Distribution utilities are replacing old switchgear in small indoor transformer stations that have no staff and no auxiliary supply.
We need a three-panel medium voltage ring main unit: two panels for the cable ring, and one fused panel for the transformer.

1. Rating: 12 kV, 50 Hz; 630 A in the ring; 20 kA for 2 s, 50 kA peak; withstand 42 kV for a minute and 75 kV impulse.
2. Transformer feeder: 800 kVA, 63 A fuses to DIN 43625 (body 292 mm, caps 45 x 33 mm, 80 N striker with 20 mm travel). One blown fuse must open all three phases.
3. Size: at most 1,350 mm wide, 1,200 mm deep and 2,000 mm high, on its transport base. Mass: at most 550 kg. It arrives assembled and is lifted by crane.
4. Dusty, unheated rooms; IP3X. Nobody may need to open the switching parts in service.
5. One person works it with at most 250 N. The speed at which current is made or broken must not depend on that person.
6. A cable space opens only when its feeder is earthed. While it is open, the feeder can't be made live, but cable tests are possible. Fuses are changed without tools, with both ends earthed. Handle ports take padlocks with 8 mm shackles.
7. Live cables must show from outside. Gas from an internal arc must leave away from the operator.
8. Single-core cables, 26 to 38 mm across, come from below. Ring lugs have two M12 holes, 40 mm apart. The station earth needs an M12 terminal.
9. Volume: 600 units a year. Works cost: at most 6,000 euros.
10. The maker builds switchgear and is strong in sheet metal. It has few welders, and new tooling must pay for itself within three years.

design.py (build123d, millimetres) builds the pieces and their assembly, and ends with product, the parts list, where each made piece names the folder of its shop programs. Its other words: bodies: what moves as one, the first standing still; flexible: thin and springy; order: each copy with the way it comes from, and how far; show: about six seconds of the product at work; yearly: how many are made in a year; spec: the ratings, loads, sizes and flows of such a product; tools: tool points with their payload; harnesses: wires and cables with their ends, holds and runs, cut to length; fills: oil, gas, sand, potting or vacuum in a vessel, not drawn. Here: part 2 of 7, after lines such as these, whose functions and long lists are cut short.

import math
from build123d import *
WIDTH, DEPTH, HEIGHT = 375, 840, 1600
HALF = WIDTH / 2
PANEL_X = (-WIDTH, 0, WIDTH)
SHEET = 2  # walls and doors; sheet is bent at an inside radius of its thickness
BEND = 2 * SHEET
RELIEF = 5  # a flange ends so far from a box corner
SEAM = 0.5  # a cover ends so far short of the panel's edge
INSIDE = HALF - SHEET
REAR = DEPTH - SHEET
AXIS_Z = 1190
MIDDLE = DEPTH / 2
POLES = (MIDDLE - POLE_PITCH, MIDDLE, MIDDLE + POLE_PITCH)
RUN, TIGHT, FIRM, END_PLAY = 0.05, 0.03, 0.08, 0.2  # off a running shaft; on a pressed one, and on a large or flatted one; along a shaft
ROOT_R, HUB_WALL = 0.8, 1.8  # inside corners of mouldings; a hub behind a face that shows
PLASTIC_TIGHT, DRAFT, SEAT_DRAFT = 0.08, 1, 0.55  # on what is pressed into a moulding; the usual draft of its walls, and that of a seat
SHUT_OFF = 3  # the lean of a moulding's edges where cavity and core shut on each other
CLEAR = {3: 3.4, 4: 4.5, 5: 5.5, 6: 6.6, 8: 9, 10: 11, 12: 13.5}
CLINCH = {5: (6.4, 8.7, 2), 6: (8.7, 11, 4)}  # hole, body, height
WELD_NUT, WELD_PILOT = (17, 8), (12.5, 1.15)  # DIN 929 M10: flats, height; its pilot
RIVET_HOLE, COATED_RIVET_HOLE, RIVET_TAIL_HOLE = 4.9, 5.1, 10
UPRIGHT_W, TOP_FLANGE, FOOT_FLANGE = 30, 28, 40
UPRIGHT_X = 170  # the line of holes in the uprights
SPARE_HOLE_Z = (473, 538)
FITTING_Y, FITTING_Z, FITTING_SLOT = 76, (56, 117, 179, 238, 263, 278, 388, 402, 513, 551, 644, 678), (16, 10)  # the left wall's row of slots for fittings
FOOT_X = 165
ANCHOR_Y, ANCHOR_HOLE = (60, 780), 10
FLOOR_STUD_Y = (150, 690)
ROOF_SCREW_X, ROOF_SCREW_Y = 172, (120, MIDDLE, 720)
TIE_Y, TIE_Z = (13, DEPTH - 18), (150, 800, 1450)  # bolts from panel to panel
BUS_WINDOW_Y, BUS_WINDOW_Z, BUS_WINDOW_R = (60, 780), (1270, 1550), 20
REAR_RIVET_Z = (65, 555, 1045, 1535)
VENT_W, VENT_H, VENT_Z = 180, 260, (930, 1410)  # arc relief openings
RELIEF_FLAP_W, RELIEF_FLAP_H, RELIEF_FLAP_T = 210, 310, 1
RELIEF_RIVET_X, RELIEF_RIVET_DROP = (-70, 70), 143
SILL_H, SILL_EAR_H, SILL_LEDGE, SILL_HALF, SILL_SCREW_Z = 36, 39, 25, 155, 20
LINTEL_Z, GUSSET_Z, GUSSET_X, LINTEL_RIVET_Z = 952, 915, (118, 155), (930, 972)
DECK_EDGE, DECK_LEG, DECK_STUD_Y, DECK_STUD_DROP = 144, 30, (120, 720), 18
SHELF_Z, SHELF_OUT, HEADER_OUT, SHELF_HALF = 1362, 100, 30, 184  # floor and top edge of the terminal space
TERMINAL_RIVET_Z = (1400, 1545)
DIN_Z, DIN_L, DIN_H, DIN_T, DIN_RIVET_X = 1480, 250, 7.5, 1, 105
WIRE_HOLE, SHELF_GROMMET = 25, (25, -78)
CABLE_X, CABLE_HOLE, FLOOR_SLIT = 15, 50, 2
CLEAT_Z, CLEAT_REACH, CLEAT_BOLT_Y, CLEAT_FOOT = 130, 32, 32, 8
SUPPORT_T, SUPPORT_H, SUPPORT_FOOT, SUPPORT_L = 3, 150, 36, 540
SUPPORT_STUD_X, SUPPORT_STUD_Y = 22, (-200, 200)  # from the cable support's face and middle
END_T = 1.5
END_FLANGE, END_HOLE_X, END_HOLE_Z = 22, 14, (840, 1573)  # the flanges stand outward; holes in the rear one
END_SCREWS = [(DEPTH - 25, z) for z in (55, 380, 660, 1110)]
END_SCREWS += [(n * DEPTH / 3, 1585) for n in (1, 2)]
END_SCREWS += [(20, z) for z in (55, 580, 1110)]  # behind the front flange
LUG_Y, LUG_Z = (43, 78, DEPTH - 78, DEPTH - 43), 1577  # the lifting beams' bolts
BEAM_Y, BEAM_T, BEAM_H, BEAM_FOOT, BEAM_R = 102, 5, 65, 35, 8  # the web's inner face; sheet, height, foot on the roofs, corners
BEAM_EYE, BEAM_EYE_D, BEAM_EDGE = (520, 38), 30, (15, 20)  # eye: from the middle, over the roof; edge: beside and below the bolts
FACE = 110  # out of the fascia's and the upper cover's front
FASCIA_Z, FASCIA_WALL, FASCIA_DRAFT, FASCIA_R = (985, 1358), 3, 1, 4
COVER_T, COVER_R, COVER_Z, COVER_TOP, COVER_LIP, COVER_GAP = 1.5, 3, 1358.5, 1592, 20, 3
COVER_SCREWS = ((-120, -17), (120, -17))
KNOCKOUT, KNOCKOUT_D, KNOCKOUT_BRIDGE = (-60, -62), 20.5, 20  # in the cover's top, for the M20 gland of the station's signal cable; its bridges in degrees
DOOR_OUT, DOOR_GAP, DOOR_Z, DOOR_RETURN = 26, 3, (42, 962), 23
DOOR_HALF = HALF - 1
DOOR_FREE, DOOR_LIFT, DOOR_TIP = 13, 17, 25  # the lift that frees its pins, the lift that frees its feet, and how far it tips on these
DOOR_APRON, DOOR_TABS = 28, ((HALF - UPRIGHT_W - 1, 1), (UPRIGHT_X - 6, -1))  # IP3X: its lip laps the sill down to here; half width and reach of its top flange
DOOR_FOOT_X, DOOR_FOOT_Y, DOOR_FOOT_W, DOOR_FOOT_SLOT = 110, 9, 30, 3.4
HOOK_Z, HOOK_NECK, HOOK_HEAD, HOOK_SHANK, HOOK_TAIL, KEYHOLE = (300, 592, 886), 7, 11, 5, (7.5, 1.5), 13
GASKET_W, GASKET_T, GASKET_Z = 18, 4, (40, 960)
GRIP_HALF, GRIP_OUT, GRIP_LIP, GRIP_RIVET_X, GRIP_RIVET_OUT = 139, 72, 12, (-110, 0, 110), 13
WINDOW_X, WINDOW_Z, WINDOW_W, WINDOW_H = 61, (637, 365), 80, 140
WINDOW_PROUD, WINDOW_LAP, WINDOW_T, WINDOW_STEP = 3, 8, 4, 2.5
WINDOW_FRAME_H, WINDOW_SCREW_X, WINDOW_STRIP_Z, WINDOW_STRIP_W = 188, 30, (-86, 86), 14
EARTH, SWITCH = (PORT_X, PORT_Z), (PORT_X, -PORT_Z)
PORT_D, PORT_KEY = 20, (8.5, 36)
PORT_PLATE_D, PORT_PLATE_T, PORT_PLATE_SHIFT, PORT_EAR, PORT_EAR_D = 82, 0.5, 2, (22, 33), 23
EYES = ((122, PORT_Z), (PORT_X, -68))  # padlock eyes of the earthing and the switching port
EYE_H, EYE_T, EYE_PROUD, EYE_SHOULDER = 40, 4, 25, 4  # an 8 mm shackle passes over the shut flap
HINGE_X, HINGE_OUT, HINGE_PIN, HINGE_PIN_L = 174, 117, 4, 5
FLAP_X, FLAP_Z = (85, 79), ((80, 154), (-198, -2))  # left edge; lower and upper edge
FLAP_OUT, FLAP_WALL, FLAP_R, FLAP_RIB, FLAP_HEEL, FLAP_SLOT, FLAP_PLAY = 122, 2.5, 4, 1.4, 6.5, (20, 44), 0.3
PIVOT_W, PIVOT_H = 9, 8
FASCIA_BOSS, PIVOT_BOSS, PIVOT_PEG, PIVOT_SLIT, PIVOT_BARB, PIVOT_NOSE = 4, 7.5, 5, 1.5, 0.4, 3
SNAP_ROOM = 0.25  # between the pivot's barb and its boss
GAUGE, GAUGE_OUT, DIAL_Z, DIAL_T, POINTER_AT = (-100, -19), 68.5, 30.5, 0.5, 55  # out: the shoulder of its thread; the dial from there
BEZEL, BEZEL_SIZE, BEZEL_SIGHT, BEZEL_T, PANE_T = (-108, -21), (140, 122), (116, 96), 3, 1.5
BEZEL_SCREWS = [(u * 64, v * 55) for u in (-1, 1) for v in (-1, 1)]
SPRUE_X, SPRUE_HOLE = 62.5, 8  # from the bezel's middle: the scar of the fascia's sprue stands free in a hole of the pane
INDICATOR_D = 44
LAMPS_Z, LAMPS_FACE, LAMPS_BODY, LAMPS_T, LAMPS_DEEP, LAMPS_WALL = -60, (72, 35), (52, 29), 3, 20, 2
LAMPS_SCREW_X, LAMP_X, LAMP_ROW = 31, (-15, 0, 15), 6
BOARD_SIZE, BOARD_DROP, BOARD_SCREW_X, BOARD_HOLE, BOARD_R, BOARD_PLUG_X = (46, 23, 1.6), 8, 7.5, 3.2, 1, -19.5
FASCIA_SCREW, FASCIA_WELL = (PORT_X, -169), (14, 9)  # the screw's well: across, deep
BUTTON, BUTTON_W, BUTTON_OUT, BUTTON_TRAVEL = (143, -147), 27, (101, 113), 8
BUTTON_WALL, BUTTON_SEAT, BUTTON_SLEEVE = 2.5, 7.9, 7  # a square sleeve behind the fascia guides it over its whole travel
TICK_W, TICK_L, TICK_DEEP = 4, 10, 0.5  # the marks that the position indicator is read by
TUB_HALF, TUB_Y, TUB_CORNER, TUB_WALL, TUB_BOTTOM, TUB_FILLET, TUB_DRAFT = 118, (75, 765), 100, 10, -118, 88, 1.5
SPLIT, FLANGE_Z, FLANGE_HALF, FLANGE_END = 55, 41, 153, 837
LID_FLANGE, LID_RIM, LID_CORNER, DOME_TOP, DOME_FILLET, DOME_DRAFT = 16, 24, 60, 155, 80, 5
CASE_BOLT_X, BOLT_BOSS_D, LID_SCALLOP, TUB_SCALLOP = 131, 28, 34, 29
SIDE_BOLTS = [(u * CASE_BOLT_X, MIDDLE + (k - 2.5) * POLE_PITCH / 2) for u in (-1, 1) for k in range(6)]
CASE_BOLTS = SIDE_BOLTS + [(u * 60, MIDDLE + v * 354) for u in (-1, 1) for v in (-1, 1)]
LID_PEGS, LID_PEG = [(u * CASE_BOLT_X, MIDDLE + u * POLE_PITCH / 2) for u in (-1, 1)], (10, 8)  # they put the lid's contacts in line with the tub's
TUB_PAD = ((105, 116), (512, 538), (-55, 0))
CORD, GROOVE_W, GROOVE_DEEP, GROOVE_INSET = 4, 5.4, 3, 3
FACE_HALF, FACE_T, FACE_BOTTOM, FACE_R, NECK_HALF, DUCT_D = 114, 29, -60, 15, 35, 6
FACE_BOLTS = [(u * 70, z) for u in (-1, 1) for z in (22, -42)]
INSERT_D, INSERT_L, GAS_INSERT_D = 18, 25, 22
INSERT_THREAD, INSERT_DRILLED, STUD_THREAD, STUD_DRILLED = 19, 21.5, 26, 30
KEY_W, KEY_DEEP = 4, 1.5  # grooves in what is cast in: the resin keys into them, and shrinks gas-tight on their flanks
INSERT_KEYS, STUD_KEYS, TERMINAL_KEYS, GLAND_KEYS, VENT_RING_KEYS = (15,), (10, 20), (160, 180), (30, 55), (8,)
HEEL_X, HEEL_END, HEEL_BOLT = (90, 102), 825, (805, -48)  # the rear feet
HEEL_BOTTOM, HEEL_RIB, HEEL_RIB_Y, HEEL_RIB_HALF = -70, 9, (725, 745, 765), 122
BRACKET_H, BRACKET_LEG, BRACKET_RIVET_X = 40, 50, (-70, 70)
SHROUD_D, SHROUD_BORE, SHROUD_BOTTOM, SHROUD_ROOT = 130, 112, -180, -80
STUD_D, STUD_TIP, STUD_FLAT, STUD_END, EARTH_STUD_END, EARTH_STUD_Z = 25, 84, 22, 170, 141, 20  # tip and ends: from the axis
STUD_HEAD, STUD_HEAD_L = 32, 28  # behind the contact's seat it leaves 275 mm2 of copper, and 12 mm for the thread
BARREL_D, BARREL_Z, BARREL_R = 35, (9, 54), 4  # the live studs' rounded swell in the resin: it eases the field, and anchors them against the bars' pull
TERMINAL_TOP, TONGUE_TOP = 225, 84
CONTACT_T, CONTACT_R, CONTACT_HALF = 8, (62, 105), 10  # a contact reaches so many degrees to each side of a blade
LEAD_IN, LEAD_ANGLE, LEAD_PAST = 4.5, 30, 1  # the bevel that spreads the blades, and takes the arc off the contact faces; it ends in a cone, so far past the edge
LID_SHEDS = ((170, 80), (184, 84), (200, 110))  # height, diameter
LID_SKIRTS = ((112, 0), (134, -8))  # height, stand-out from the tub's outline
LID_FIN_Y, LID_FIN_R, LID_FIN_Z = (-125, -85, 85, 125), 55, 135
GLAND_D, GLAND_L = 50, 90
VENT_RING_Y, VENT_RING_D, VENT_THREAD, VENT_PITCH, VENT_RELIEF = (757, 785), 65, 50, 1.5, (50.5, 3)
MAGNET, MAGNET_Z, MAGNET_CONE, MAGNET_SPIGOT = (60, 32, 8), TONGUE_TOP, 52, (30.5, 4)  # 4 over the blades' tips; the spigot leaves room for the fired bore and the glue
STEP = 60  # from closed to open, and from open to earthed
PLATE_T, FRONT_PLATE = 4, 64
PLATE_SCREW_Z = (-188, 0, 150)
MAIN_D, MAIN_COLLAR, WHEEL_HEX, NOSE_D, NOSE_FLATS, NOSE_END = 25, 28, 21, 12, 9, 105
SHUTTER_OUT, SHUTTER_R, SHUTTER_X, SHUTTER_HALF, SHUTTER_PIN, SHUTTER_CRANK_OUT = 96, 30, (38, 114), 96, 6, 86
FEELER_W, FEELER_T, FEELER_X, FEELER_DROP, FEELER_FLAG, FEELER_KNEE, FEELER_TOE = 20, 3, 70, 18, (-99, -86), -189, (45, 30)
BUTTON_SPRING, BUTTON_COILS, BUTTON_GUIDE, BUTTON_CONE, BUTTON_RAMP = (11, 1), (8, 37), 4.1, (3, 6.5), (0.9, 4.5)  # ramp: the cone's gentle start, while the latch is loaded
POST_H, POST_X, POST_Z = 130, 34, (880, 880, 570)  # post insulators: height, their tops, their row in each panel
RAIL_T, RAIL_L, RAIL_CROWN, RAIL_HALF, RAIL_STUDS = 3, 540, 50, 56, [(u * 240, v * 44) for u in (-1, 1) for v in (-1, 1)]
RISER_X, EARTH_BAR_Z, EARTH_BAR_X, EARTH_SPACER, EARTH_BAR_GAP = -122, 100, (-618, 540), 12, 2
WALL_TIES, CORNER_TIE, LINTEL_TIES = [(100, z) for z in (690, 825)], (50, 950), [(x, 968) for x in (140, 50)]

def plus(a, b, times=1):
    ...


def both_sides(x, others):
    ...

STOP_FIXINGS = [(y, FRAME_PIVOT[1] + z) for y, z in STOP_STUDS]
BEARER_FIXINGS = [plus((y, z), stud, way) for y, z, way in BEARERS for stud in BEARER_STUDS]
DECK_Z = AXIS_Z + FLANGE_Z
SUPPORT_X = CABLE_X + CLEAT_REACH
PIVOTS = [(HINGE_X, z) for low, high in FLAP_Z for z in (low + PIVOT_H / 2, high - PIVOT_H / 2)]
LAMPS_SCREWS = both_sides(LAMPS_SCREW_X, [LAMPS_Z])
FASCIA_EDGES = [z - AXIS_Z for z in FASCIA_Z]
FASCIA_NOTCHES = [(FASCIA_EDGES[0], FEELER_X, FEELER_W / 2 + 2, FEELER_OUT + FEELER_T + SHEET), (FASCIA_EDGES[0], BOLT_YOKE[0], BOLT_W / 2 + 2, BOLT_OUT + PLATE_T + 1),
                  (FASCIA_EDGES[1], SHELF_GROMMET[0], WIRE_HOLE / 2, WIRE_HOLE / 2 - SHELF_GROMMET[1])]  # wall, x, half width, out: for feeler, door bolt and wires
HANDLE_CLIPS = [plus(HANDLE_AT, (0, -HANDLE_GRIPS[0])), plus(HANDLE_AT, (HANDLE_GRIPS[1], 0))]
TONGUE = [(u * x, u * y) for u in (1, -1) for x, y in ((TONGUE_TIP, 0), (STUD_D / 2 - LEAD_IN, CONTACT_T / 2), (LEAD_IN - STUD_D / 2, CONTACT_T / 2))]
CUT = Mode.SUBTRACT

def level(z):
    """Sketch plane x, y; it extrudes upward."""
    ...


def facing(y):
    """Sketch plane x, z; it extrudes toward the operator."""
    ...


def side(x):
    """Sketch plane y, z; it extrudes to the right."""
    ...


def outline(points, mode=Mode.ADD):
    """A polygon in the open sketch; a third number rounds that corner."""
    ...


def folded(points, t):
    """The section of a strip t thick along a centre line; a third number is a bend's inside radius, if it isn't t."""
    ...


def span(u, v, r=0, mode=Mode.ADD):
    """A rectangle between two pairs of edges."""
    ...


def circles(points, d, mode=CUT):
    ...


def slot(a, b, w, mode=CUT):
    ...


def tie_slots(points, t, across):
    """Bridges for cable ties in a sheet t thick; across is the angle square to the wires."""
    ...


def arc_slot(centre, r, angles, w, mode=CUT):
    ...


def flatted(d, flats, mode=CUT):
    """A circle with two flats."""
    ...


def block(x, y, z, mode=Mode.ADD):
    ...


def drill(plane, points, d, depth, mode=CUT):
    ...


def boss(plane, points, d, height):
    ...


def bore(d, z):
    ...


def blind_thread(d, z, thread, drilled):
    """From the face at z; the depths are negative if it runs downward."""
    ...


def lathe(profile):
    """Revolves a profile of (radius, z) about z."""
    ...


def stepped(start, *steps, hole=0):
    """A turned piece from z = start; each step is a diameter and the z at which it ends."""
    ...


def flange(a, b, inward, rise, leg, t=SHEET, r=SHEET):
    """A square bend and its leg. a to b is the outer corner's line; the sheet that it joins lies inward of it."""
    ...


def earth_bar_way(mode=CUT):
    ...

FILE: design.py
def side_wall():
    """What both side walls have, drawn as the right one; the origin is the lower front corner of its outer face."""
    top, holes_x = HEIGHT - SHEET, UPRIGHT_X - HALF
    with BuildPart() as wall:
        with BuildSketch(side(-SHEET)):
            span((BEND, REAR - BEND), (BEND, top - BEND))
            span(BUS_WINDOW_Y, BUS_WINDOW_Z, BUS_WINDOW_R, CUT)
            earth_bar_way()
            circles([(y, z) for y in TIE_Y for z in TIE_Z], CLEAR[6])
            circles(END_SCREWS, CLINCH[6][0])
            circles([(y, LUG_Z) for y in LUG_Y], WELD_PILOT[0])
            circles([(y, DECK_Z - DECK_STUD_DROP) for y in DECK_STUD_Y], 6)
        extrude(amount=SHEET)
        for y, inward in ((0, 1), (REAR, -1)):
            flange((0, y, RELIEF), (0, y, top - RELIEF), (0, inward, 0), (-1, 0, 0), UPRIGHT_W)
        for z, inward, leg in ((0, 1, FOOT_FLANGE), (top, -1, TOP_FLANGE)):
            flange((0, RELIEF, z), (0, REAR - RELIEF, z), (0, 0, inward), (-1, 0, 0), leg)
        with BuildSketch(facing(SHEET)):
            for z in HOOK_Z:  # keyholes for the door
                slot((holes_x, z + END_PLAY), (holes_x, z + DOOR_LIFT), HOOK_NECK + 2 * END_PLAY, Mode.ADD)
                slot((holes_x, z + DOOR_FREE), (holes_x, z + DOOR_LIFT), KEYHOLE, Mode.ADD)
            circles([(holes_x, z) for z in LINTEL_RIVET_Z + TERMINAL_RIVET_Z + SPARE_HOLE_Z], RIVET_HOLE, Mode.ADD)
            circles([(holes_x, SILL_SCREW_Z)] + [(holes_x, AXIS_Z + z) for z in PLATE_SCREW_Z], CLINCH[6][0], Mode.ADD)
        extrude(amount=SHEET, mode=CUT)
        drill(facing(REAR), [(holes_x, z) for z in REAR_RIVET_Z], RIVET_HOLE, SHEET)
        drill(level(0), [(FOOT_X - HALF, y) for y in ANCHOR_Y], ANCHOR_HOLE, SHEET)
        drill(level(0), [(FOOT_X - HALF, y) for y in FLOOR_STUD_Y], 6, SHEET)
        drill(level(top), [(ROOF_SCREW_X - HALF, y) for y in ROOF_SCREW_Y], CLINCH[6][0], -SHEET)
    return wall.part


def make_right_wall():
    with BuildPart() as wall:
        add(side_wall())
        rails = [plus((MIDDLE, z), stud) for z in set(POST_Z) for stud in RAIL_STUDS]
        drill(side(-SHEET), rails + BEARER_FIXINGS + STOP_FIXINGS, 6, SHEET)
    return wall.part


def make_left_wall():
    with BuildPart() as wall:
        add(side_wall())
        drill(side(-SHEET), HANDLE_CLIPS, RIVET_TAIL_HOLE, SHEET)  # for the tails of the end sheet's rivets
        with BuildSketch(side(-SHEET)):
            with Locations(*[(FITTING_Y, z) for z in FITTING_Z]):
                RectangleRounded(*FITTING_SLOT, 2)
        extrude(amount=SHEET, mode=CUT)
        mirror(about=Plane.YZ, mode=Mode.REPLACE)
    return wall.part


def make_rear_wall():
    with BuildPart() as wall:
        with BuildSketch():
            span((SEAM - HALF, HALF - SEAM), (0, HEIGHT - SHEET))
            with Locations(*[(0, z) for z in VENT_Z]):
                RectangleRounded(VENT_W, VENT_H, 10, mode=CUT)
            circles(both_sides(UPRIGHT_X, REAR_RIVET_Z), RIVET_HOLE)
            circles([(x, z + v * RELIEF_RIVET_DROP) for x in RELIEF_RIVET_X for z in VENT_Z for v in (-1, 1)], RIVET_HOLE)
            circles([(x, AXIS_Z + HEEL_BOLT[1]) for x in BRACKET_RIVET_X], RIVET_HOLE)
            circles([(RISER_X, EARTH_BAR_Z), (RISER_X, AXIS_Z + EARTH_STUD_Z)], CLEAR[10])
        extrude(amount=SHEET)
    return wall.part


def make_relief_flap():
    """Steel rivets hold its lower edge and nylon ones its upper: an arc's gas breaks these, bends it open and goes upward."""
    with BuildPart() as flap:
        with BuildSketch():
            RectangleRounded(RELIEF_FLAP_W, RELIEF_FLAP_H, 5)
            circles([(x, v * RELIEF_RIVET_DROP) for x in RELIEF_RIVET_X for v in (-1, 1)], RIVET_HOLE)
        extrude(amount=RELIEF_FLAP_T)
    return flap.part


def make_floor():
    with BuildPart() as floor:
        with BuildSketch():
            span((RELIEF - HALF, HALF - RELIEF), (SHEET + SEAM, REAR - SHEET - SEAM), 2)
            circles(both_sides(FOOT_X, ANCHOR_Y), ANCHOR_HOLE)
            circles(both_sides(FOOT_X, FLOOR_STUD_Y), CLEAR[6])
            circles([(CABLE_X, y) for y in POLES], CABLE_HOLE)
            slot((CABLE_X, POLES[0]), (CABLE_X, POLES[-1]), FLOOR_SLIT)  # no steel closes round a single phase
            circles([(SUPPORT_X + SUPPORT_STUD_X, MIDDLE + y) for y in SUPPORT_STUD_Y], 6)
        extrude(amount=SHEET)
    return floor.part


def make_roof():
    """Its front lip comes down to the terminal wall's header."""
    mid = SHEET / 2
    with BuildPart() as roof:
        with BuildSketch(side(0)):
            folded([(-mid, COVER_TOP - COVER_T - HEIGHT), (-mid, -mid), (DEPTH, -mid)], SHEET)
        extrude(amount=HALF - SEAM, both=True)
        drill(level(0), both_sides(ROOF_SCREW_X, ROOF_SCREW_Y), CLEAR[6], -SHEET)
    return roof.part


def make_sill():
    with BuildPart() as sill:
        with BuildSketch(facing(0)):
            span((SEAM - HALF, HALF - SEAM), (0, SILL_EAR_H), 2)
            span((-SILL_HALF - SHEET, SILL_HALF + SHEET), (SILL_H - BEND, SILL_EAR_H), mode=CUT)
            with Locations(*both_sides(SILL_HALF + SHEET / 2, [SILL_H - BEND])):
                Rectangle(SHEET, BEND, mode=CUT)  # bend reliefs
            circles(both_sides(UPRIGHT_X, [SILL_SCREW_Z]), CLEAR[6])
        extrude(amount=SHEET)
        flange((-SILL_HALF, -SHEET, SILL_H), (SILL_HALF, -SHEET, SILL_H), (0, 0, -1), (0, 1, 0), SILL_LEDGE)
        with Locations(*[(u * DOOR_FOOT_X, DOOR_FOOT_Y, SILL_H) for u in (-1, 1)]):
            Box(DOOR_FOOT_W + 1, DOOR_FOOT_SLOT, 2 * SHEET, mode=CUT)
    return sill.part


def make_lintel():
    half = [(HALF - RELIEF, FASCIA_Z[0]), (HALF - RELIEF, GUSSET_Z), (GUSSET_X[1], GUSSET_Z), (GUSSET_X[0], LINTEL_Z)]
    with BuildPart() as lintel:
        with BuildSketch():
            outline([(x, z - LINTEL_Z, 2) for x, z in half] + [(-x, z - LINTEL_Z, 2) for x, z in half[::-1]])
            circles(both_sides(UPRIGHT_X, [z - LINTEL_Z for z in LINTEL_RIVET_Z]), RIVET_HOLE)
            tie_slots([(x, z - LINTEL_Z) for x, z in LINTEL_TIES], SHEET, 90)
        extrude(amount=SHEET)
    return lintel.part


def make_deck_rail():
    """The switch slides in on two of these; with its flange they part busbars from cables."""
    with BuildPart() as rail:
        with BuildSketch(facing(0)):
            folded([(DECK_EDGE - INSIDE, -SHEET / 2), (-SHEET / 2, -SHEET / 2), (-SHEET / 2, -DECK_LEG)], SHEET)
        extrude(amount=REAR - RELIEF - MIDDLE, both=True)
        drill(side(-SHEET), [(y - MIDDLE, -DECK_STUD_DROP) for y in DECK_STUD_Y], CLEAR[6], SHEET)
    return rail.part


def make_switch_bracket():
    x = HEEL_X[1] + SHEET / 2
    with BuildPart() as bracket:
        with BuildSketch():
            folded([(-x, -BRACKET_LEG), (-x, -SHEET / 2), (x, -SHEET / 2), (x, -BRACKET_LEG)], SHEET)
        extrude(amount=BRACKET_H / 2, both=True)
        drill(facing(0), [(u, 0) for u in BRACKET_RIVET_X], RIVET_HOLE, SHEET)
        drill(side(-HALF), [(HEEL_BOLT[0] - REAR, 0)], CLEAR[8], WIDTH)
    return bracket.part


def make_terminal_wall():
    top, mid = COVER_TOP - COVER_T - SHELF_Z - SHEET / 2, SHEET / 2
    with BuildPart() as wall:
        with BuildSketch(side(0)):
            folded([(-SHELF_OUT, mid), (-mid, mid), (-mid, top), (-HEADER_OUT, top)], SHEET)
        extrude(amount=SHELF_HALF, both=True)
        drill(facing(0), both_sides(UPRIGHT_X, [z - SHELF_Z for z in TERMINAL_RIVET_Z]) + both_sides(DIN_RIVET_X, [DIN_Z - SHELF_Z]), RIVET_HOLE, SHEET)
        drill(level(top - mid), COVER_SCREWS, CLINCH[5][0], SHEET)
        drill(level(0), [SHELF_GROMMET], WIRE_HOLE, SHEET)
    return wall.part


def make_cable_support():
    mid = SUPPORT_T / 2
    with BuildPart() as support:
        with BuildSketch(facing(0)):
            folded([(SUPPORT_FOOT, mid), (mid, mid), (mid, SUPPORT_H)], SUPPORT_T)
        extrude(amount=SUPPORT_L / 2, both=True)
        drill(level(0), [(SUPPORT_STUD_X, y) for y in SUPPORT_STUD_Y], CLEAR[6], SUPPORT_T)
        drill(side(0), [(y - MIDDLE + u * CLEAT_BOLT_Y, CLEAT_Z - 2 * SHEET) for y in POLES for u in (-1, 1)], 6, SUPPORT_T)  # tapped
    return support.part


# ---- Ends
def make_right_end_sheet():
    """A shallow channel that lies on the side wall and shuts its busbar window."""
    mid = END_T / 2
    with BuildPart() as sheet:
        with BuildSketch():
            folded([(END_FLANGE, mid), (mid, mid), (mid, DEPTH - mid), (END_FLANGE, DEPTH - mid)], END_T)
        extrude(amount=HEIGHT)
        drill(side(0), END_SCREWS, CLEAR[6], END_T)
        drill(side(0), [(y, LUG_Z) for y in LUG_Y], CLEAR[10], END_T)
        drill(facing(DEPTH), [(END_HOLE_X, z) for z in END_HOLE_Z], CLEAR[6], END_T)
    return sheet.part


def make_left_end_sheet():
    with BuildPart() as sheet:
        add(make_right_end_sheet())
        drill(side(0), HANDLE_CLIPS, RIVET_HOLE, END_T)
        with BuildSketch(side(0)):
            earth_bar_way(Mode.ADD)
        extrude(amount=END_T, mode=CUT)
        mirror(about=Plane.YZ, mode=Mode.REPLACE)
    return sheet.part


def make_lifting_beam():
    """Lies across the roofs and takes the inward push of slanted chains; its ends are bolted to the side walls. The origin is under the web's inner face, on the roof.
    Drawn bolted up: it is bent up to 1 mm wider, and its bolts draw it in."""
    end, bend, bolt_z = PANEL_X[-1] + HALF + END_T + BEAM_T, 2 * BEAM_T, LUG_Z - HEIGHT
    foot, tab = end - bend - RELIEF, BEAM_Y - LUG_Y[0] + BEAM_EDGE[0]
    with BuildPart() as beam:
        block((bend - end, end - bend), (-BEAM_T, 0), (bend, BEAM_H))
        flange((-foot, 0, 0), (foot, 0, 0), (0, 0, 1), (0, -1, 0), BEAM_FOOT, BEAM_T, BEAM_T)
        for u in (-1, 1):
            flange((u * end, 0, bend), (u * end, 0, BEAM_H), (-u, 0, 0), (0, -1, 0), tab, BEAM_T, BEAM_T)
            block((u * (end - BEAM_T), u * end), (-tab, -bend), (bolt_z - BEAM_EDGE[1], bend))
        levels = beam.edges().filter_by(Axis.X).group_by(Axis.Z)
        fillet(levels[0] + levels[-1].group_by(Axis.Y)[0], BEAM_R)
        drill(side(-end), [(y - BEAM_Y, bolt_z) for y in LUG_Y[:2]], CLEAR[10], 2 * end)
        drill(facing(0), both_sides(BEAM_EYE[0], [BEAM_EYE[1]]), BEAM_EYE_D, BEAM_T)
    return beam.part


# ---- Covers and doors
def make_upper_cover():
    """The origin is the middle of its lower front edge."""
    high, deep, corner = COVER_TOP - COVER_Z, FACE - COVER_GAP, COVER_R + COVER_T
    with BuildPart() as cover:
        block((corner - DOOR_HALF, DOOR_HALF - corner), (0, COVER_T), (2 * COVER_T, high - 2 * COVER_T))
        for u in (-1, 1):
            flange((u * DOOR_HALF, 0, 0), (u * DOOR_HALF, 0, high), (-u, 0, 0), (0, 1, 0), deep, COVER_T, COVER_R)
        end = DOOR_HALF - corner - COVER_T
        for z, inward, leg in ((0, 1, COVER_LIP), (high, -1, deep)):
            flange((-end, 0, z), (end, 0, z), (0, 0, inward), (0, 1, 0), leg, COVER_T, COVER_T)
        wide = DOOR_HALF - COVER_T - SEAM
        block((-wide, wide), (corner + COVER_T, deep), (high - COVER_T, high))  # the top fills out to the sides
        drill(level(high), [(x, FACE + y) for x, y in COVER_SCREWS], CLEAR[5], -COVER_T)
        with BuildSketch(level(high)):
            for start in (0, 180):
                arc_slot(plus(KNOCKOUT, (0, FACE)), (KNOCKOUT_D - COVER_T) / 2, (start + KNOCKOUT_BRIDGE / 2, start + 180 - KNOCKOUT_BRIDGE / 2), COVER_T, Mode.ADD)
        extrude(amount=-COVER_T, mode=CUT)
    return cover.part


def make_ring_door(windows=WINDOW_Z[:1]):
    """The origin lies in its front face, level with the panel's base."""
    x, mid, back = DOOR_HALF - SHEET / 2, SHEET / 2, DOOR_OUT - DOOR_GAP - SHEET / 2
    edge, end, deep = DOOR_HALF - DOOR_RETURN, DOOR_HALF - BEND, DOOR_OUT - DOOR_GAP
    with BuildPart() as door:
        with BuildSketch(level(DOOR_Z[0] + BEND)):
            folded([(-edge, back), (-x, back), (-x, mid), (x, mid), (x, back), (edge, back)], SHEET)
        extrude(amount=DOOR_Z[1] - DOOR_Z[0] - 2 * BEND)
        for z, inward in zip(DOOR_Z, (1, -1)):
            flange((-end, 0, z), (end, 0, z), (0, 0, inward), (0, 1, 0), deep - BEND)
        flange((-end, deep, DOOR_Z[0] + SHEET), (end, deep, DOOR_Z[0] + SHEET), (0, -1, 0), (0, 0, -1), DOOR_Z[0] + SHEET - DOOR_APRON)
        block((-DOOR_HALF, DOOR_HALF), (BEND, deep - BEND), (DOOR_Z[0], DOOR_Z[0] + SHEET))  # IP3X: bottom and top cap the sides, and leave no gap over 2
        for half, y in ((DOOR_HALF, -DOOR_GAP), *DOOR_TABS):
            block((-half, half), (BEND, DOOR_OUT + y), (DOOR_Z[1] - SHEET, DOOR_Z[1]))
        with BuildSketch(facing(SHEET)):
            with Locations(*[(WINDOW_X, z) for z in windows]):
                RectangleRounded(WINDOW_W + WINDOW_STEP, WINDOW_H + WINDOW_STEP, 3)
        extrude(amount=SHEET, mode=CUT)
        drill(facing(back + mid), both_sides(UPRIGHT_X, HOOK_Z), HOOK_SHANK + 0.1, SHEET)
        drill(level(DOOR_Z[1]), [(u, DOOR_OUT - GRIP_RIVET_OUT) for u in GRIP_RIVET_X], RIVET_HOLE, -SHEET)
    return door.part


def make_fuse_door():
    return make_ring_door(WINDOW_Z)


def make_door_pin(tail=HOOK_TAIL):
    """Riveted into the door's return, which lies below z = 0; tail: diameter and length of what stands behind it."""
    neck, (d, long) = DOOR_GAP + SHEET + RUN, tail
    with BuildPart() as pin:
        stepped(-SHEET, (HOOK_SHANK, 0), (HOOK_NECK, neck), (HOOK_HEAD, neck + 2.5))
        stepped(-SHEET - long, (d, -SHEET))
        chamfer(pin.edges().filter_by(GeomType.CIRCLE).group_by(SortBy.RADIUS)[-1], 0.8)  # draws the door onto its gaskets
    return pin.part


def make_door_foot():
    """Stands in a slot of the sill, and holds the door's lower edge against an arc's pressure."""
    top = DOOR_Z[0] + 1.5 * SHEET
    with BuildPart() as foot:
        with BuildSketch(side(0)):
            folded([(RELIEF - DOOR_OUT, top), (DOOR_FOOT_Y, top), (DOOR_FOOT_Y, SILL_H - DOOR_LIFT + END_PLAY)], SHEET)
        extrude(amount=DOOR_FOOT_W / 2, both=True)
    return foot.part


def make_door_gasket():
    with BuildPart() as gasket:
        with BuildSketch():
            span((-GASKET_W / 2, GASKET_W / 2), GASKET_Z, 1)
            circles([(0, z) for z in HOOK_Z], HOOK_HEAD + 1)
            for z in LINTEL_RIVET_Z:
                slot((0, z - DOOR_LIFT), (0, z), HOOK_HEAD)
        extrude(amount=GASKET_T)
    return gasket.part


def make_door_grip():
    mid = SHEET / 2
    with BuildPart() as grip:
        with BuildSketch(side(0)):
            folded([(-DOOR_GAP, mid), (mid - GRIP_OUT, mid, 3), (mid - GRIP_OUT, SHEET - GRIP_LIP)], SHEET)
        extrude(amount=GRIP_HALF, both=True)
        block((FEELER_X - FEELER_W, FEELER_X + FEELER_W), (-DOOR_GAP, DOOR_TABS[0][1]), (0, SHEET))  # a tongue meets the feeler's ramp
        fillet(grip.edges().filter_by(Axis.Y).group_by(Axis.Z)[0], 6)
        drill(level(0), [(x, -GRIP_RIVET_OUT) for x in GRIP_RIVET_X], COATED_RIVET_HOLE, SHEET)
    return grip.part


def make_window():
    """A raised pane that stands through the door; z = 0 is the door's inner face."""
    with BuildPart() as window:
        with BuildSketch(level(-WINDOW_T)):
            RectangleRounded(WINDOW_W + 2 * WINDOW_LAP, WINDOW_H + 2 * WINDOW_LAP, 4)
        extrude(amount=WINDOW_T, taper=DRAFT)
        for z, inset, mode in ((0, 0, Mode.ADD), (-WINDOW_T, WINDOW_STEP, CUT)):
            with BuildSketch(level(z)):
                RectangleRounded(WINDOW_W - 2 * inset, WINDOW_H - 2 * inset, 2)
            extrude(amount=SHEET + WINDOW_PROUD, taper=2, mode=mode)
        back, flange, floor, _ = window.faces().filter_by(Plane.XY).sort_by(Axis.Z)
        fillet(back.inner_wires()[0].edges() + flange.inner_wires()[0].edges() + floor.edges(), WINDOW_STEP / 2)  # the flange's fillet centres it in the door
    return window.part


def make_window_frame():
    with BuildPart() as frame:
        with BuildSketch():
            RectangleRounded(WINDOW_W + 2 * WINDOW_LAP, WINDOW_FRAME_H, 4)
            RectangleRounded(WINDOW_W - 2 * WINDOW_T, WINDOW_H - 2 * WINDOW_T, 2, mode=CUT)
            circles(both_sides(WINDOW_SCREW_X, WINDOW_STRIP_Z), CLEAR[4])
        extrude(amount=SHEET)
    return frame.part


def make_window_strip():
    """Welded inside the door, so that no screw shows."""
    with BuildPart() as strip:
        with BuildSketch():
            RectangleRounded(WINDOW_W, WINDOW_STRIP_W, 2)
            circles(both_sides(WINDOW_SCREW_X, [0]), 4)
        extrude(amount=WINDOW_T)
    return strip.part


# ---- Fascia and its fittings; z = 0 is the fascia's face, z points at the operator
def port(at, mode):
    with Locations(at):
        Circle(PORT_D / 2, mode=mode)
        Rectangle(*PORT_KEY, mode=mode)


def fascia_notch(wall, x, half, out):
    mouth = half + out * math.tan(math.radians(SHUT_OFF))
    with BuildSketch(facing(wall)) as notch:
        outline([(x - mouth, -FACE), (x + mouth, -FACE), (x + half, out - FACE, 1.5), (x - half, out - FACE, 1.5)])
    return notch.sketch


def make_ring_fascia():
    (low, high), deep = FASCIA_EDGES, FACE - PLATE_T
    bezel_screws = [plus(BEZEL, at) for at in BEZEL_SCREWS]
    with BuildPart() as fascia:
        for inset, mode in ((0, Mode.ADD), (FASCIA_WALL, CUT)):
            with BuildSketch(level(-deep)):
                span((SEAM + inset - HALF, HALF - SEAM - inset), (low + inset, high - inset))
            extrude(amount=deep - inset, taper=FASCIA_DRAFT, mode=mode)
        fillet(fascia.edges().filter_by(lambda edge: edge.is_interior), FASCIA_WALL / 3)
        face = fascia.edges().group_by(Axis.Z)[-1].sort_by(Axis.X)
        fillet([face[0], face[-1]], FASCIA_R)
        with BuildSketch():
            with PolarLocations((INDICATOR_D + TICK_L) / 2 + 2, 2, 90, 2 * STEP):  # closed and earthed
                Rectangle(TICK_L, TICK_W)
        extrude(amount=-TICK_DEEP, mode=CUT)
        for z, d, mode in ((-FASCIA_WALL, FASCIA_WELL[0] + 2 * FASCIA_WALL, Mode.ADD), (0, FASCIA_WELL[0], CUT)):
            with BuildSketch(level(z)):
                circles([FASCIA_SCREW], d, Mode.ADD)
            extrude(amount=-FASCIA_WELL[1], taper=2, mode=mode)
        fillet(fascia.faces().filter_by(Plane.XY).sort_by_distance((*FASCIA_SCREW, -FASCIA_WELL[1]))[0].edges(), ROOT_R)
        with BuildSketch(level(-FASCIA_WALL)):
            circles(bezel_screws, 7, Mode.ADD)
            circles(PIVOTS, PIVOT_BOSS, Mode.ADD)
            circles(LAMPS_SCREWS, 8.5, Mode.ADD)
        extrude(amount=-FASCIA_BOSS, taper=DRAFT)
        back = fascia.faces().filter_by(Plane.XY).filter_by_position(Axis.Z, -FASCIA_WALL - RUN, RUN - FASCIA_WALL)[0]
        fillet([edge for root in back.inner_wires() for edge in root.edges()], ROOT_R)
        with BuildSketch():
            port(EARTH, Mode.ADD)
            port(SWITCH, Mode.ADD)
            Circle(INDICATOR_D / 2 + SEAM)
            with Locations(BEZEL):
                RectangleRounded(*BEZEL_SIGHT, 3)
            with Locations((0, LAMPS_Z)):
                RectangleRounded(LAMPS_BODY[0] + SEAM, LAMPS_BODY[1] + SEAM, 2)
            with Locations(*EYES):
                Rectangle(EYE_T - PLASTIC_TIGHT, EYE_H)
        extrude(amount=-FASCIA_WALL, mode=CUT)
        for points, d in ((bezel_screws, 2.3), (LAMPS_SCREWS, CLEAR[4]), (PIVOTS, PIVOT_PEG), ([FASCIA_SCREW], CLEAR[5])):
            drill(level(0), points, d, -FASCIA_WELL[1] - FASCIA_WALL)
        for notch in FASCIA_NOTCHES:
            extrude(fascia_notch(*notch), 2 * FASCIA_WALL, both=True, mode=CUT)
    return fascia.part


def make_fuse_fascia():
    way, outside = BUTTON_W + 1, BUTTON_W + 1 + 2 * HUB_WALL
    with BuildPart() as fascia:
        add(make_ring_fascia())
        with BuildSketch(level(-FASCIA_WALL)):
            with Locations(BUTTON):
                RectangleRounded(outside, outside, 2 + HUB_WALL)
        extrude(amount=-BUTTON_SLEEVE, taper=DRAFT)
        back = fascia.faces().filter_by(Plane.XY).filter_by_position(Axis.Z, -FASCIA_WALL - RUN, RUN - FASCIA_WALL).sort_by(SortBy.AREA)[-1]
        fillet(back.inner_wires().sort_by_distance((*BUTTON, -FASCIA_WALL))[0].edges(), ROOT_R)
        for z, deep, draft in ((0, FASCIA_WALL, 0), (-FASCIA_WALL, BUTTON_SLEEVE, SEAT_DRAFT)):
            with BuildSketch(level(z)):
                with Locations(BUTTON):
                    RectangleRounded(way, way, 2)
            extrude(amount=-deep, taper=-draft, mode=CUT)
    return fascia.part


def port_plate(at, eye, shift):
    with BuildPart() as plate:
        with BuildSketch():
            circles([(0, shift)], PORT_PLATE_D, Mode.ADD)
            circles([plus(PORT_EAR, (0, shift))], PORT_EAR_D, Mode.ADD)
            span((0, 55), (-15, 18), 1)  # the tab that carries the symbol
            port((0, 0), CUT)
            with Locations(plus(eye, at, -1)):
                Rectangle(EYE_T + 2, EYE_H + 2, mode=CUT)
            with Locations(plus(BUTTON, at, -1)):
                Rectangle(BUTTON_W + 2, BUTTON_W + 5, mode=CUT)
        extrude(amount=PORT_PLATE_T)
    return plate.part


def make_earth_port_plate():
    return port_plate(EARTH, EYES[0], PORT_PLATE_SHIFT)


def make_switch_port_plate():
    return port_plate(SWITCH, EYES[1], -PORT_PLATE_SHIFT)


def make_padlock_eye():
    half, back = EYE_H / 2, -FASCIA_WALL
    with BuildPart() as eye:
        with BuildSketch(side(0)):
            outline([(-half, back), (half, back), (half, EYE_PROUD, 8), (-half, EYE_PROUD, 8)])
            span((-half - EYE_SHOULDER, half + EYE_SHOULDER), (back - EYE_SHOULDER, back))
            slot((-8, EYE_PROUD - 8), (8, EYE_PROUD - 8), 9)
        extrude(amount=EYE_T / 2, both=True)
    return eye.part


def port_flap(k):
    """A clear tray over a port. The origin is the middle of its hinge, which runs along y; its heel stops it on the fascia."""
    half, middle = (FLAP_Z[k][1] - FLAP_Z[k][0]) / 2, sum(FLAP_Z[k]) / 2
    left, right = FLAP_X[k] - HINGE_X, -PIVOT_W / 2 - 1
    top, rim, barrel = FLAP_OUT - HINGE_OUT, FACE + PORT_PLATE_T - HINGE_OUT, half - PIVOT_H - FLAP_PLAY
    roof, root, rib = top - FLAP_WALL, FLAP_WALL / 4, FLAP_RIB / 2
    with BuildPart() as flap:
        with BuildSketch(level(rim)):
            span((left, right), (-half, half), FLAP_R)
        extrude(amount=top - rim, taper=DRAFT)
        with BuildSketch(level(rim)):
            span((left + FLAP_WALL, right - FLAP_RIB), (FLAP_WALL - half, half - FLAP_WALL), FLAP_R - FLAP_WALL)
        extrude(amount=roof - rim, taper=DRAFT, mode=CUT)
        fillet(flap.faces().filter_by(Plane.XY).sort_by(Axis.Z)[-2].edges(), root)
        with BuildSketch(facing(barrel)):  # the heel, with a rib from ear to ear; under it the wall's draft runs the other way
            outline([(right - 1, top), (right - 1, rim), (right, rim), (right + 0.15, roof, root), (-rib - 0.1, roof, root), (-rib, -1), (rib, -1), (rib + 0.1, roof, root),
                     (FLAP_HEEL, roof), (FLAP_HEEL, top)])
        extrude(amount=2 * barrel)
        for v in (-1, 1):  # an ear with its hinge pin
            with BuildSketch(facing(v * barrel)):
                Circle(HINGE_PIN / 2)
                outline([(-HINGE_PIN / 2, 0), (HINGE_PIN / 2, 0), (HINGE_PIN / 2 + 0.1, top - 1), (-HINGE_PIN / 2 - 0.1, top - 1)])
            extrude(amount=v * FLAP_WALL)
            boss(facing(v * barrel), [(0, 0)], HINGE_PIN - 0.25, -v * HINGE_PIN_L)
        with BuildSketch(level(top)):
            with Locations(plus(EYES[k], (HINGE_X, middle), -1)):
                RectangleRounded(*FLAP_SLOT, 2)
        extrude(amount=-FLAP_WALL, mode=CUT)
    return flap.part


def make_earth_flap():
    return port_flap(0)


def make_switch_flap():
    return port_flap(1)


def make_flap_pivot():
    """Its split peg snaps in behind a boss of the fascia."""
    half, axis, r, behind = PIVOT_W / 2, HINGE_OUT - FACE, PIVOT_PEG / 2, -FASCIA_WALL - FASCIA_BOSS - SNAP_ROOM
    tip = behind - PIVOT_NOSE
    with BuildPart() as pivot:
        with BuildSketch(facing(0)):
            outline([(-half, 0), (half, 0), (half, axis + half, half - SEAM), (-half, axis + half, half - SEAM)])
        extrude(amount=PIVOT_H / 2, both=True, taper=DRAFT)
        drill(facing(PIVOT_H / 2), [(0, axis)], HINGE_PIN, PIVOT_H)
        boss(level(SEAM), [(0, 0)], PIVOT_PEG - RUN, tip - SEAM)
        chamfer(pivot.edges().group_by(Axis.Z)[0], 0.5)
        with BuildSketch(facing(0)):
            outline([(-r - PIVOT_BARB, behind), (1 - r, tip), (r - 1, tip), (r + PIVOT_BARB, behind)])
        extrude(amount=1, both=True)
        with BuildSketch(facing(0)):
            slot((0, axis - HINGE_PIN - PIVOT_SLIT / 2), (0, tip), PIVOT_SLIT, Mode.ADD)  # it cores out the foot as well
        extrude(amount=PIVOT_H, both=True, mode=CUT)
    return pivot.part


def make_gauge_pane():
    with BuildPart() as pane:
        with BuildSketch():
            RectangleRounded(*BEZEL_SIZE, 3)
            circles(BEZEL_SCREWS, CLEAR[3])
            circles(both_sides(SPRUE_X, [0]), SPRUE_HOLE)  # it fits either way round
        extrude(amount=PANE_T)
    return pane.part


def make_gauge_bezel():
    with BuildPart() as bezel:
        with BuildSketch():
            RectangleRounded(*BEZEL_SIZE, 3)
            RectangleRounded(*BEZEL_SIGHT, 6, mode=CUT)
            circles(BEZEL_SCREWS, CLEAR[3])
        extrude(amount=BEZEL_T)
    return bezel.part


def make_position_indicator():
    """On the main shaft's flats; its mark lies as the blades do."""
    foot = SHUTTER_CRANK_OUT + PLATE_T - FACE
    with BuildPart() as disc:
        stepped(-FASCIA_WALL, (INDICATOR_D, 0))
        with BuildSketch(level(-FASCIA_WALL)):
            with Locations(Rot(0, 0, STEP)):
                flatted(NOSE_D + 2 * HUB_WALL, NOSE_FLATS + 2 * HUB_WALL, Mode.ADD)
        extrude(amount=foot + FASCIA_WALL, taper=SEAT_DRAFT)
        fillet(disc.faces().filter_by(Plane.XY).sort_by(Axis.Z)[1].inner_wires()[0].edges(), ROOT_R)
        with BuildSketch():
            Rectangle(TICK_W, INDICATOR_D - 4)
        extrude(amount=-TICK_DEEP, mode=CUT)
        with BuildSketch(level(foot)):
            with Locations(Rot(0, 0, STEP)):
                flatted(NOSE_D + END_PLAY, NOSE_FLATS + END_PLAY, Mode.ADD)
        extrude(amount=-FASCIA_WALL - foot, taper=SEAT_DRAFT, mode=CUT)  # the shaft's end wedges in it
    return disc.part


def make_lamp_case():
    """The live-cable indicator: a lamp and a test socket for each phase."""
    posts = both_sides(BOARD_SCREW_X, [0])
    with BuildPart() as case:
        with BuildSketch():
            RectangleRounded(*LAMPS_FACE, 2)
            circles(both_sides(LAMPS_SCREW_X, [0]), CLEAR[4])
            circles([(x, LAMP_ROW) for x in LAMP_X], 5.5)
            circles([(x, -LAMP_ROW) for x in LAMP_X], 2.4)
        extrude(amount=LAMPS_T)
        with BuildSketch():
            RectangleRounded(*LAMPS_BODY, 3)
        extrude(amount=-LAMPS_DEEP, taper=0.6)
        with BuildSketch(level(-LAMPS_DEEP)):
            RectangleRounded(LAMPS_BODY[0] - 2 * LAMPS_WALL, LAMPS_BODY[1] - 2 * LAMPS_WALL, 1)
        extrude(amount=LAMPS_DEEP, taper=0.6, mode=CUT)
        with BuildSketch():
            circles(posts, 6, Mode.ADD)
        extrude(amount=-BOARD_DROP, taper=DRAFT)
        fillet(case.faces().filter_by(Plane.XY).group_by(Axis.Z)[-2].sort_by_distance((0, 0, 0))[0].edges().filter_by(lambda edge: edge.is_interior), ROOT_R)
        drill(level(0), posts, 2.3, -BOARD_DROP)
    return case.part


def make_lamp_board():
    with BuildPart() as board:
        with BuildSketch():
            RectangleRounded(*BOARD_SIZE[:2], BOARD_R)
            circles(both_sides(BOARD_SCREW_X, [0]), BOARD_HOLE)
        extrude(amount=BOARD_SIZE[2])
    return board.part

def make_trip_button():
    high = BUTTON_OUT[1] - BUTTON_OUT[0]
    with BuildPart() as button:
        for inset, mode in ((0, Mode.ADD), (BUTTON_WALL, CUT)):
            with BuildSketch():
                RectangleRounded(BUTTON_W - 2 * inset, BUTTON_W - 2 * inset, 1.5 * BUTTON_WALL - inset)
            extrude(amount=high - inset, taper=DRAFT, mode=mode)
        with BuildSketch():
            Circle(BUTTON_SPRING[0] / 2)
        extrude(amount=high - BUTTON_WALL, taper=-SEAT_DRAFT)
        fillet(button.faces().filter_by(Plane.XY).sort_by(Axis.Z)[-2].edges(), ROOT_R)
        bore(BUTTON_SEAT, (0, high - BUTTON_WALL))  # the stem's knurl bites into it
        fillet(button.edges().group_by(Axis.Z)[-1], 1.5)
    return button.part


# ---- Sealed switch; the housings' origin is the shaft's axis in the front face
def tub_plan(out=0, corner=None):
    span((-TUB_HALF - out, TUB_HALF + out), (TUB_Y[0] - out, TUB_Y[1] + out), corner or TUB_CORNER + out)


def tub(end, radius, draft, inset):
    """The drafted, rounded body of a housing half from the split to its end, or the room inside it."""
    way = 1 if end > SPLIT else -1
    with BuildPart() as body:
        with BuildSketch(level(SPLIT)):
            tub_plan(-inset)
        extrude(amount=end - SPLIT - way * inset, taper=draft)
        fillet(body.edges().group_by(Axis.Z)[-1 if way > 0 else 0], radius - inset)
    return body.part


def keel(plane, at, r, length, corner=None):
    """A boss that widens up into the flange, so that it leaves the mould downward."""
    top, corner = r + (SPLIT - at[1]) * math.tan(math.radians(TUB_DRAFT)), corner or r
    with BuildSketch(plane) as section:
        outline([(at[0] - top, SPLIT), (at[0] - r, at[1] - corner, corner), (at[0] + r, at[1] - corner, corner), (at[0] + top, SPLIT)])
    extrude(section.sketch, length)


def keyed(d, z, keys):
    """The outside of a round piece that is cast in; it is knurled between its grooves."""
    with BuildPart() as insert:
        stepped(z[0], *[step for key in keys for step in ((d, key), (d - 2 * KEY_DEEP, key + KEY_W))], (d, z[1]))
    return insert.part


def insert_body(d=INSERT_D, long=INSERT_L):
    return keyed(d, (0, long), INSERT_KEYS)


def earth_stud_body():
    long = EARTH_STUD_END - STUD_TIP
    with BuildPart() as stud:
        add(keyed(STUD_D, (0, long), STUD_KEYS))
        stepped(long - STUD_HEAD_L, (STUD_HEAD, long))
    return stud.part


def stud_body():
    with BuildPart() as stud:
        stepped(BARREL_Z[0], (BARREL_D, BARREL_Z[1]))
        fillet(stud.edges().filter_by(GeomType.CIRCLE), BARREL_R)
        stepped(0, (STUD_D, sum(BARREL_Z) / 2), (STUD_HEAD, STUD_END - STUD_TIP))
    return stud.part


def terminal_body():
    return keyed(STUD_D, (CONTACT_R[0], TERMINAL_TOP), TERMINAL_KEYS)


def gland_body():
    return keyed(GLAND_D, (0, GLAND_L), GLAND_KEYS)


def vent_ring_body():
    return keyed(VENT_RING_D, (0, VENT_RING_Y[1] - VENT_RING_Y[0]), VENT_RING_KEYS)


def make_lower_housing():
    poles, floor = [(0, y) for y in POLES], TUB_BOTTOM - 3
    with BuildPart() as shroud:
        lathe([(0, 1 - STUD_END), (BARREL_D / 2 + TUB_WALL, 1 - STUD_END, 8), (BARREL_D / 2 + TUB_WALL + 1, floor, 5), (SHROUD_BORE / 2, floor, 5), (SHROUD_BORE / 2 + 1, SHROUD_BOTTOM, 3),
               (SHROUD_D / 2 - 1, SHROUD_BOTTOM, 3), (SHROUD_D / 2 + 1, SHROUD_ROOT), (0, SHROUD_ROOT)])
    with BuildPart() as housing:
        add(tub(TUB_BOTTOM, TUB_FILLET, TUB_DRAFT, 0))
        drill(level(FLANGE_Z), SIDE_BOLTS, TUB_SCALLOP, TUB_BOTTOM)  # room for a socket on the nuts
        block(*TUB_PAD)
        with BuildSketch(level(SPLIT)):
            span((-FLANGE_HALF, FLANGE_HALF), (0, FLANGE_END), TUB_WALL)
        extrude(amount=FLANGE_Z - SPLIT, taper=TUB_DRAFT)
        keel(facing(0), (0, FACE_BOTTOM + FACE_R), FACE_HALF, -FACE_T, FACE_R)
        keel(facing(0), (0, 0), NECK_HALF, -TUB_Y[0] - 2 * TUB_WALL)
        for u in (-1, 1):
            keel(facing(0), (u * GAUGE[0], GAUGE[1]), TUB_WALL + 1, -TUB_Y[0] - TUB_FILLET)
            block([u * x for x in HEEL_X], (TUB_Y[1] - TUB_FILLET, HEEL_END), (HEEL_BOTTOM, SPLIT))
            with BuildSketch(level(SPLIT)):
                for y in HEEL_RIB_Y:
                    span(sorted((u * HEEL_X[0], u * HEEL_RIB_HALF)), (y - HEEL_RIB / 2, y + HEEL_RIB / 2))
            extrude(amount=HEEL_BOTTOM - SPLIT, taper=DRAFT)
        keel(facing(VENT_RING_Y[1]), (0, 0), VENT_RING_D / 2 + TUB_WALL, VENT_RING_Y[1] - TUB_Y[1] + 2 * TUB_WALL)
        for y in POLES:
            keel(side(1 - EARTH_STUD_END), (y, EARTH_STUD_Z), STUD_D / 2 + TUB_WALL, EARTH_STUD_END - STUD_TIP)
            with BuildSketch(facing(y)):  # a rib round each pole
                outline([(-TUB_HALF - 6, SPLIT), (-TUB_HALF - 2, -75, 20), (-60, -100), (60, -100), (TUB_HALF + 2, -75, 20), (TUB_HALF + 6, SPLIT)])
            extrude(amount=14, both=True)
        with Locations(*poles):
            add(shroud.part)
        add(tub(TUB_BOTTOM, TUB_FILLET, TUB_DRAFT, TUB_WALL), mode=CUT)
        with BuildSketch(level(SPLIT)):
            tub_plan(GROOVE_W / 2 - GROOVE_INSET)
            offset(amount=-GROOVE_W, mode=CUT)
        extrude(amount=-GROOVE_DEEP, mode=CUT)
        drill(level(FLANGE_Z), CASE_BOLTS, CLEAR[8], SPLIT - FLANGE_Z)
        drill(level(SPLIT), LID_PEGS, LID_PEG[0] + END_PLAY, -LID_PEG[1] - 1)
        with BuildSketch(side(0)):
            slot(HEEL_BOLT, (HEEL_BOLT[0], TUB_BOTTOM), CLEAR[8], Mode.ADD)
        extrude(amount=FLANGE_HALF, both=True, mode=CUT)
        rooms = ((stud_body(), [at(0, y, -STUD_END) for y in POLES]), (earth_stud_body(), [at(-EARTH_STUD_END, y, EARTH_STUD_Z, RIGHT) for y in POLES]),
                 (insert_body(), [at(x, 0, z, BACK) for x, z in FACE_BOLTS]), (insert_body(GAS_INSERT_D), [at(GAUGE[0], 0, GAUGE[1], BACK)]),
                 (gland_body(), [BACK]), (vent_ring_body(), [at(0, VENT_RING_Y[0], 0, BACK)]))
        add([place * insert for insert, places in rooms for place in places], mode=CUT)
        drill(facing(INSERT_L), [GAUGE], DUCT_D, INSERT_L - TUB_Y[0] - TUB_CORNER)
        drill(facing(VENT_RING_Y[0]), [(0, 0)], VENT_THREAD, 2 * TUB_WALL)
    return housing.part


def make_upper_housing():
    with BuildPart() as bushing:
        profile = [(0, DOME_TOP - 15), (42, DOME_TOP - 15), (42, DOME_TOP + 6, 4), (28, DOME_TOP + 6)]
        for z, d in LID_SHEDS:
            profile += [(28, z - 2), (d / 2, z - 2, 1.4), (d / 2, z + 1, 1.4), (28, z + 5)]
        lathe([*profile, (27, TERMINAL_TOP - 2, 8), (0, TERMINAL_TOP - 2)])
    with BuildPart() as housing:
        add(tub(DOME_TOP, DOME_FILLET, DOME_DRAFT, 0))
        drill(level(SPLIT + LID_FLANGE), SIDE_BOLTS, LID_SCALLOP, DOME_TOP)  # room for a socket on the bolts
        with BuildSketch(level(SPLIT)):
            tub_plan(LID_RIM, LID_CORNER)
            circles(SIDE_BOLTS + LID_PEGS, BOLT_BOSS_D, Mode.ADD)
            circles(CASE_BOLTS, CLEAR[8])
        extrude(amount=LID_FLANGE)
        with BuildSketch(level(SPLIT)):
            circles(LID_PEGS, LID_PEG[0], Mode.ADD)
        extrude(amount=-LID_PEG[1], taper=TUB_DRAFT)
        for z, out in LID_SKIRTS:
            with BuildPart() as skirt:
                with BuildSketch(level(z)):
                    tub_plan(out)
                extrude(amount=5)
                fillet(skirt.edges().filter_by(Plane.XY), 2)
        for y in LID_FIN_Y:
            boss(facing(MIDDLE + y + 2.5), [(0, LID_FIN_Z)], 2 * LID_FIN_R, 5)
        with Locations(*[(0, y) for y in POLES]):
            add(bushing.part)
        add(tub(DOME_TOP, DOME_FILLET, DOME_DRAFT, TUB_WALL), mode=CUT)
        with BuildSketch(level(DOME_TOP)):  # cones that steady the terminals and seat the magnets
            circles([(0, y) for y in POLES], MAGNET_CONE, Mode.ADD)
        extrude(amount=MAGNET_Z + MAGNET[2] - DOME_TOP, taper=DOME_DRAFT)
        with BuildSketch(level(MAGNET_Z + MAGNET[2])):
            circles([(0, y) for y in POLES], MAGNET_SPIGOT[0], Mode.ADD)
        extrude(amount=-MAGNET_SPIGOT[1], taper=TUB_DRAFT)
        add([Pos(0, y) * terminal_body() for y in POLES], mode=CUT)
    return housing.part


def make_housing_seal():
    with BuildSketch() as path:
        tub_plan((GROOVE_W - CORD) / 2 - GROOVE_INSET)  # it lies on the groove's outer wall
    with BuildPart() as seal:
        line = path.wire()
        with BuildSketch(Plane(line @ 0, z_dir=line % 0)):
            Circle(CORD / 2)
        sweep(path=line)
    return seal.part


def make_upper_terminal():
    """The origin is the switch's axis; its bevelled tongue is the busbar's fixed contact."""
    with BuildPart() as terminal:
        add(terminal_body())
        with BuildSketch():
            Circle(STUD_D)
            outline(TONGUE, CUT)
        extrude(amount=TONGUE_TOP, mode=CUT)
        blind_thread(12, TERMINAL_TOP, -STUD_THREAD, -STUD_DRILLED)
    return terminal.part


def contact_stud(outside, end):
    """Cast into the lower half; z = 0 is its outer face."""
    long = end - STUD_TIP
    with BuildPart() as stud:
        add(outside)
        block((-STUD_D, STUD_D), (-STUD_D, CONTACT_T / 2), (long - STUD_FLAT, long), CUT)
        drill(facing(STUD_D), [(0, long - STUD_FLAT / 2)], 8, STUD_D)
        blind_thread(12, 0, STUD_THREAD, STUD_DRILLED)
    return stud.part


def make_terminal_stud():
    return contact_stud(stud_body(), STUD_END)


def make_earth_stud():
    return contact_stud(earth_stud_body(), EARTH_STUD_END)


def lead_in(a, b):
    """Bevels both faces of a contact along its edge from a to b."""
    along, drop = Vector(*b) - Vector(*a), 2 * LEAD_IN * math.tan(math.radians(LEAD_ANGLE))
    with BuildSketch(Plane(Vector(*a) + along / 2, x_dir=Vector(0, 0, 1).cross(along), z_dir=along)) as bevels:
        outline([(LEAD_IN, CONTACT_T / 2), (-LEAD_IN, CONTACT_T / 2), (-LEAD_IN, CONTACT_T / 2 - drop)])
        mirror(about=Plane.XZ)
    extrude(bevels.sketch, along.length, both=True, mode=CUT)
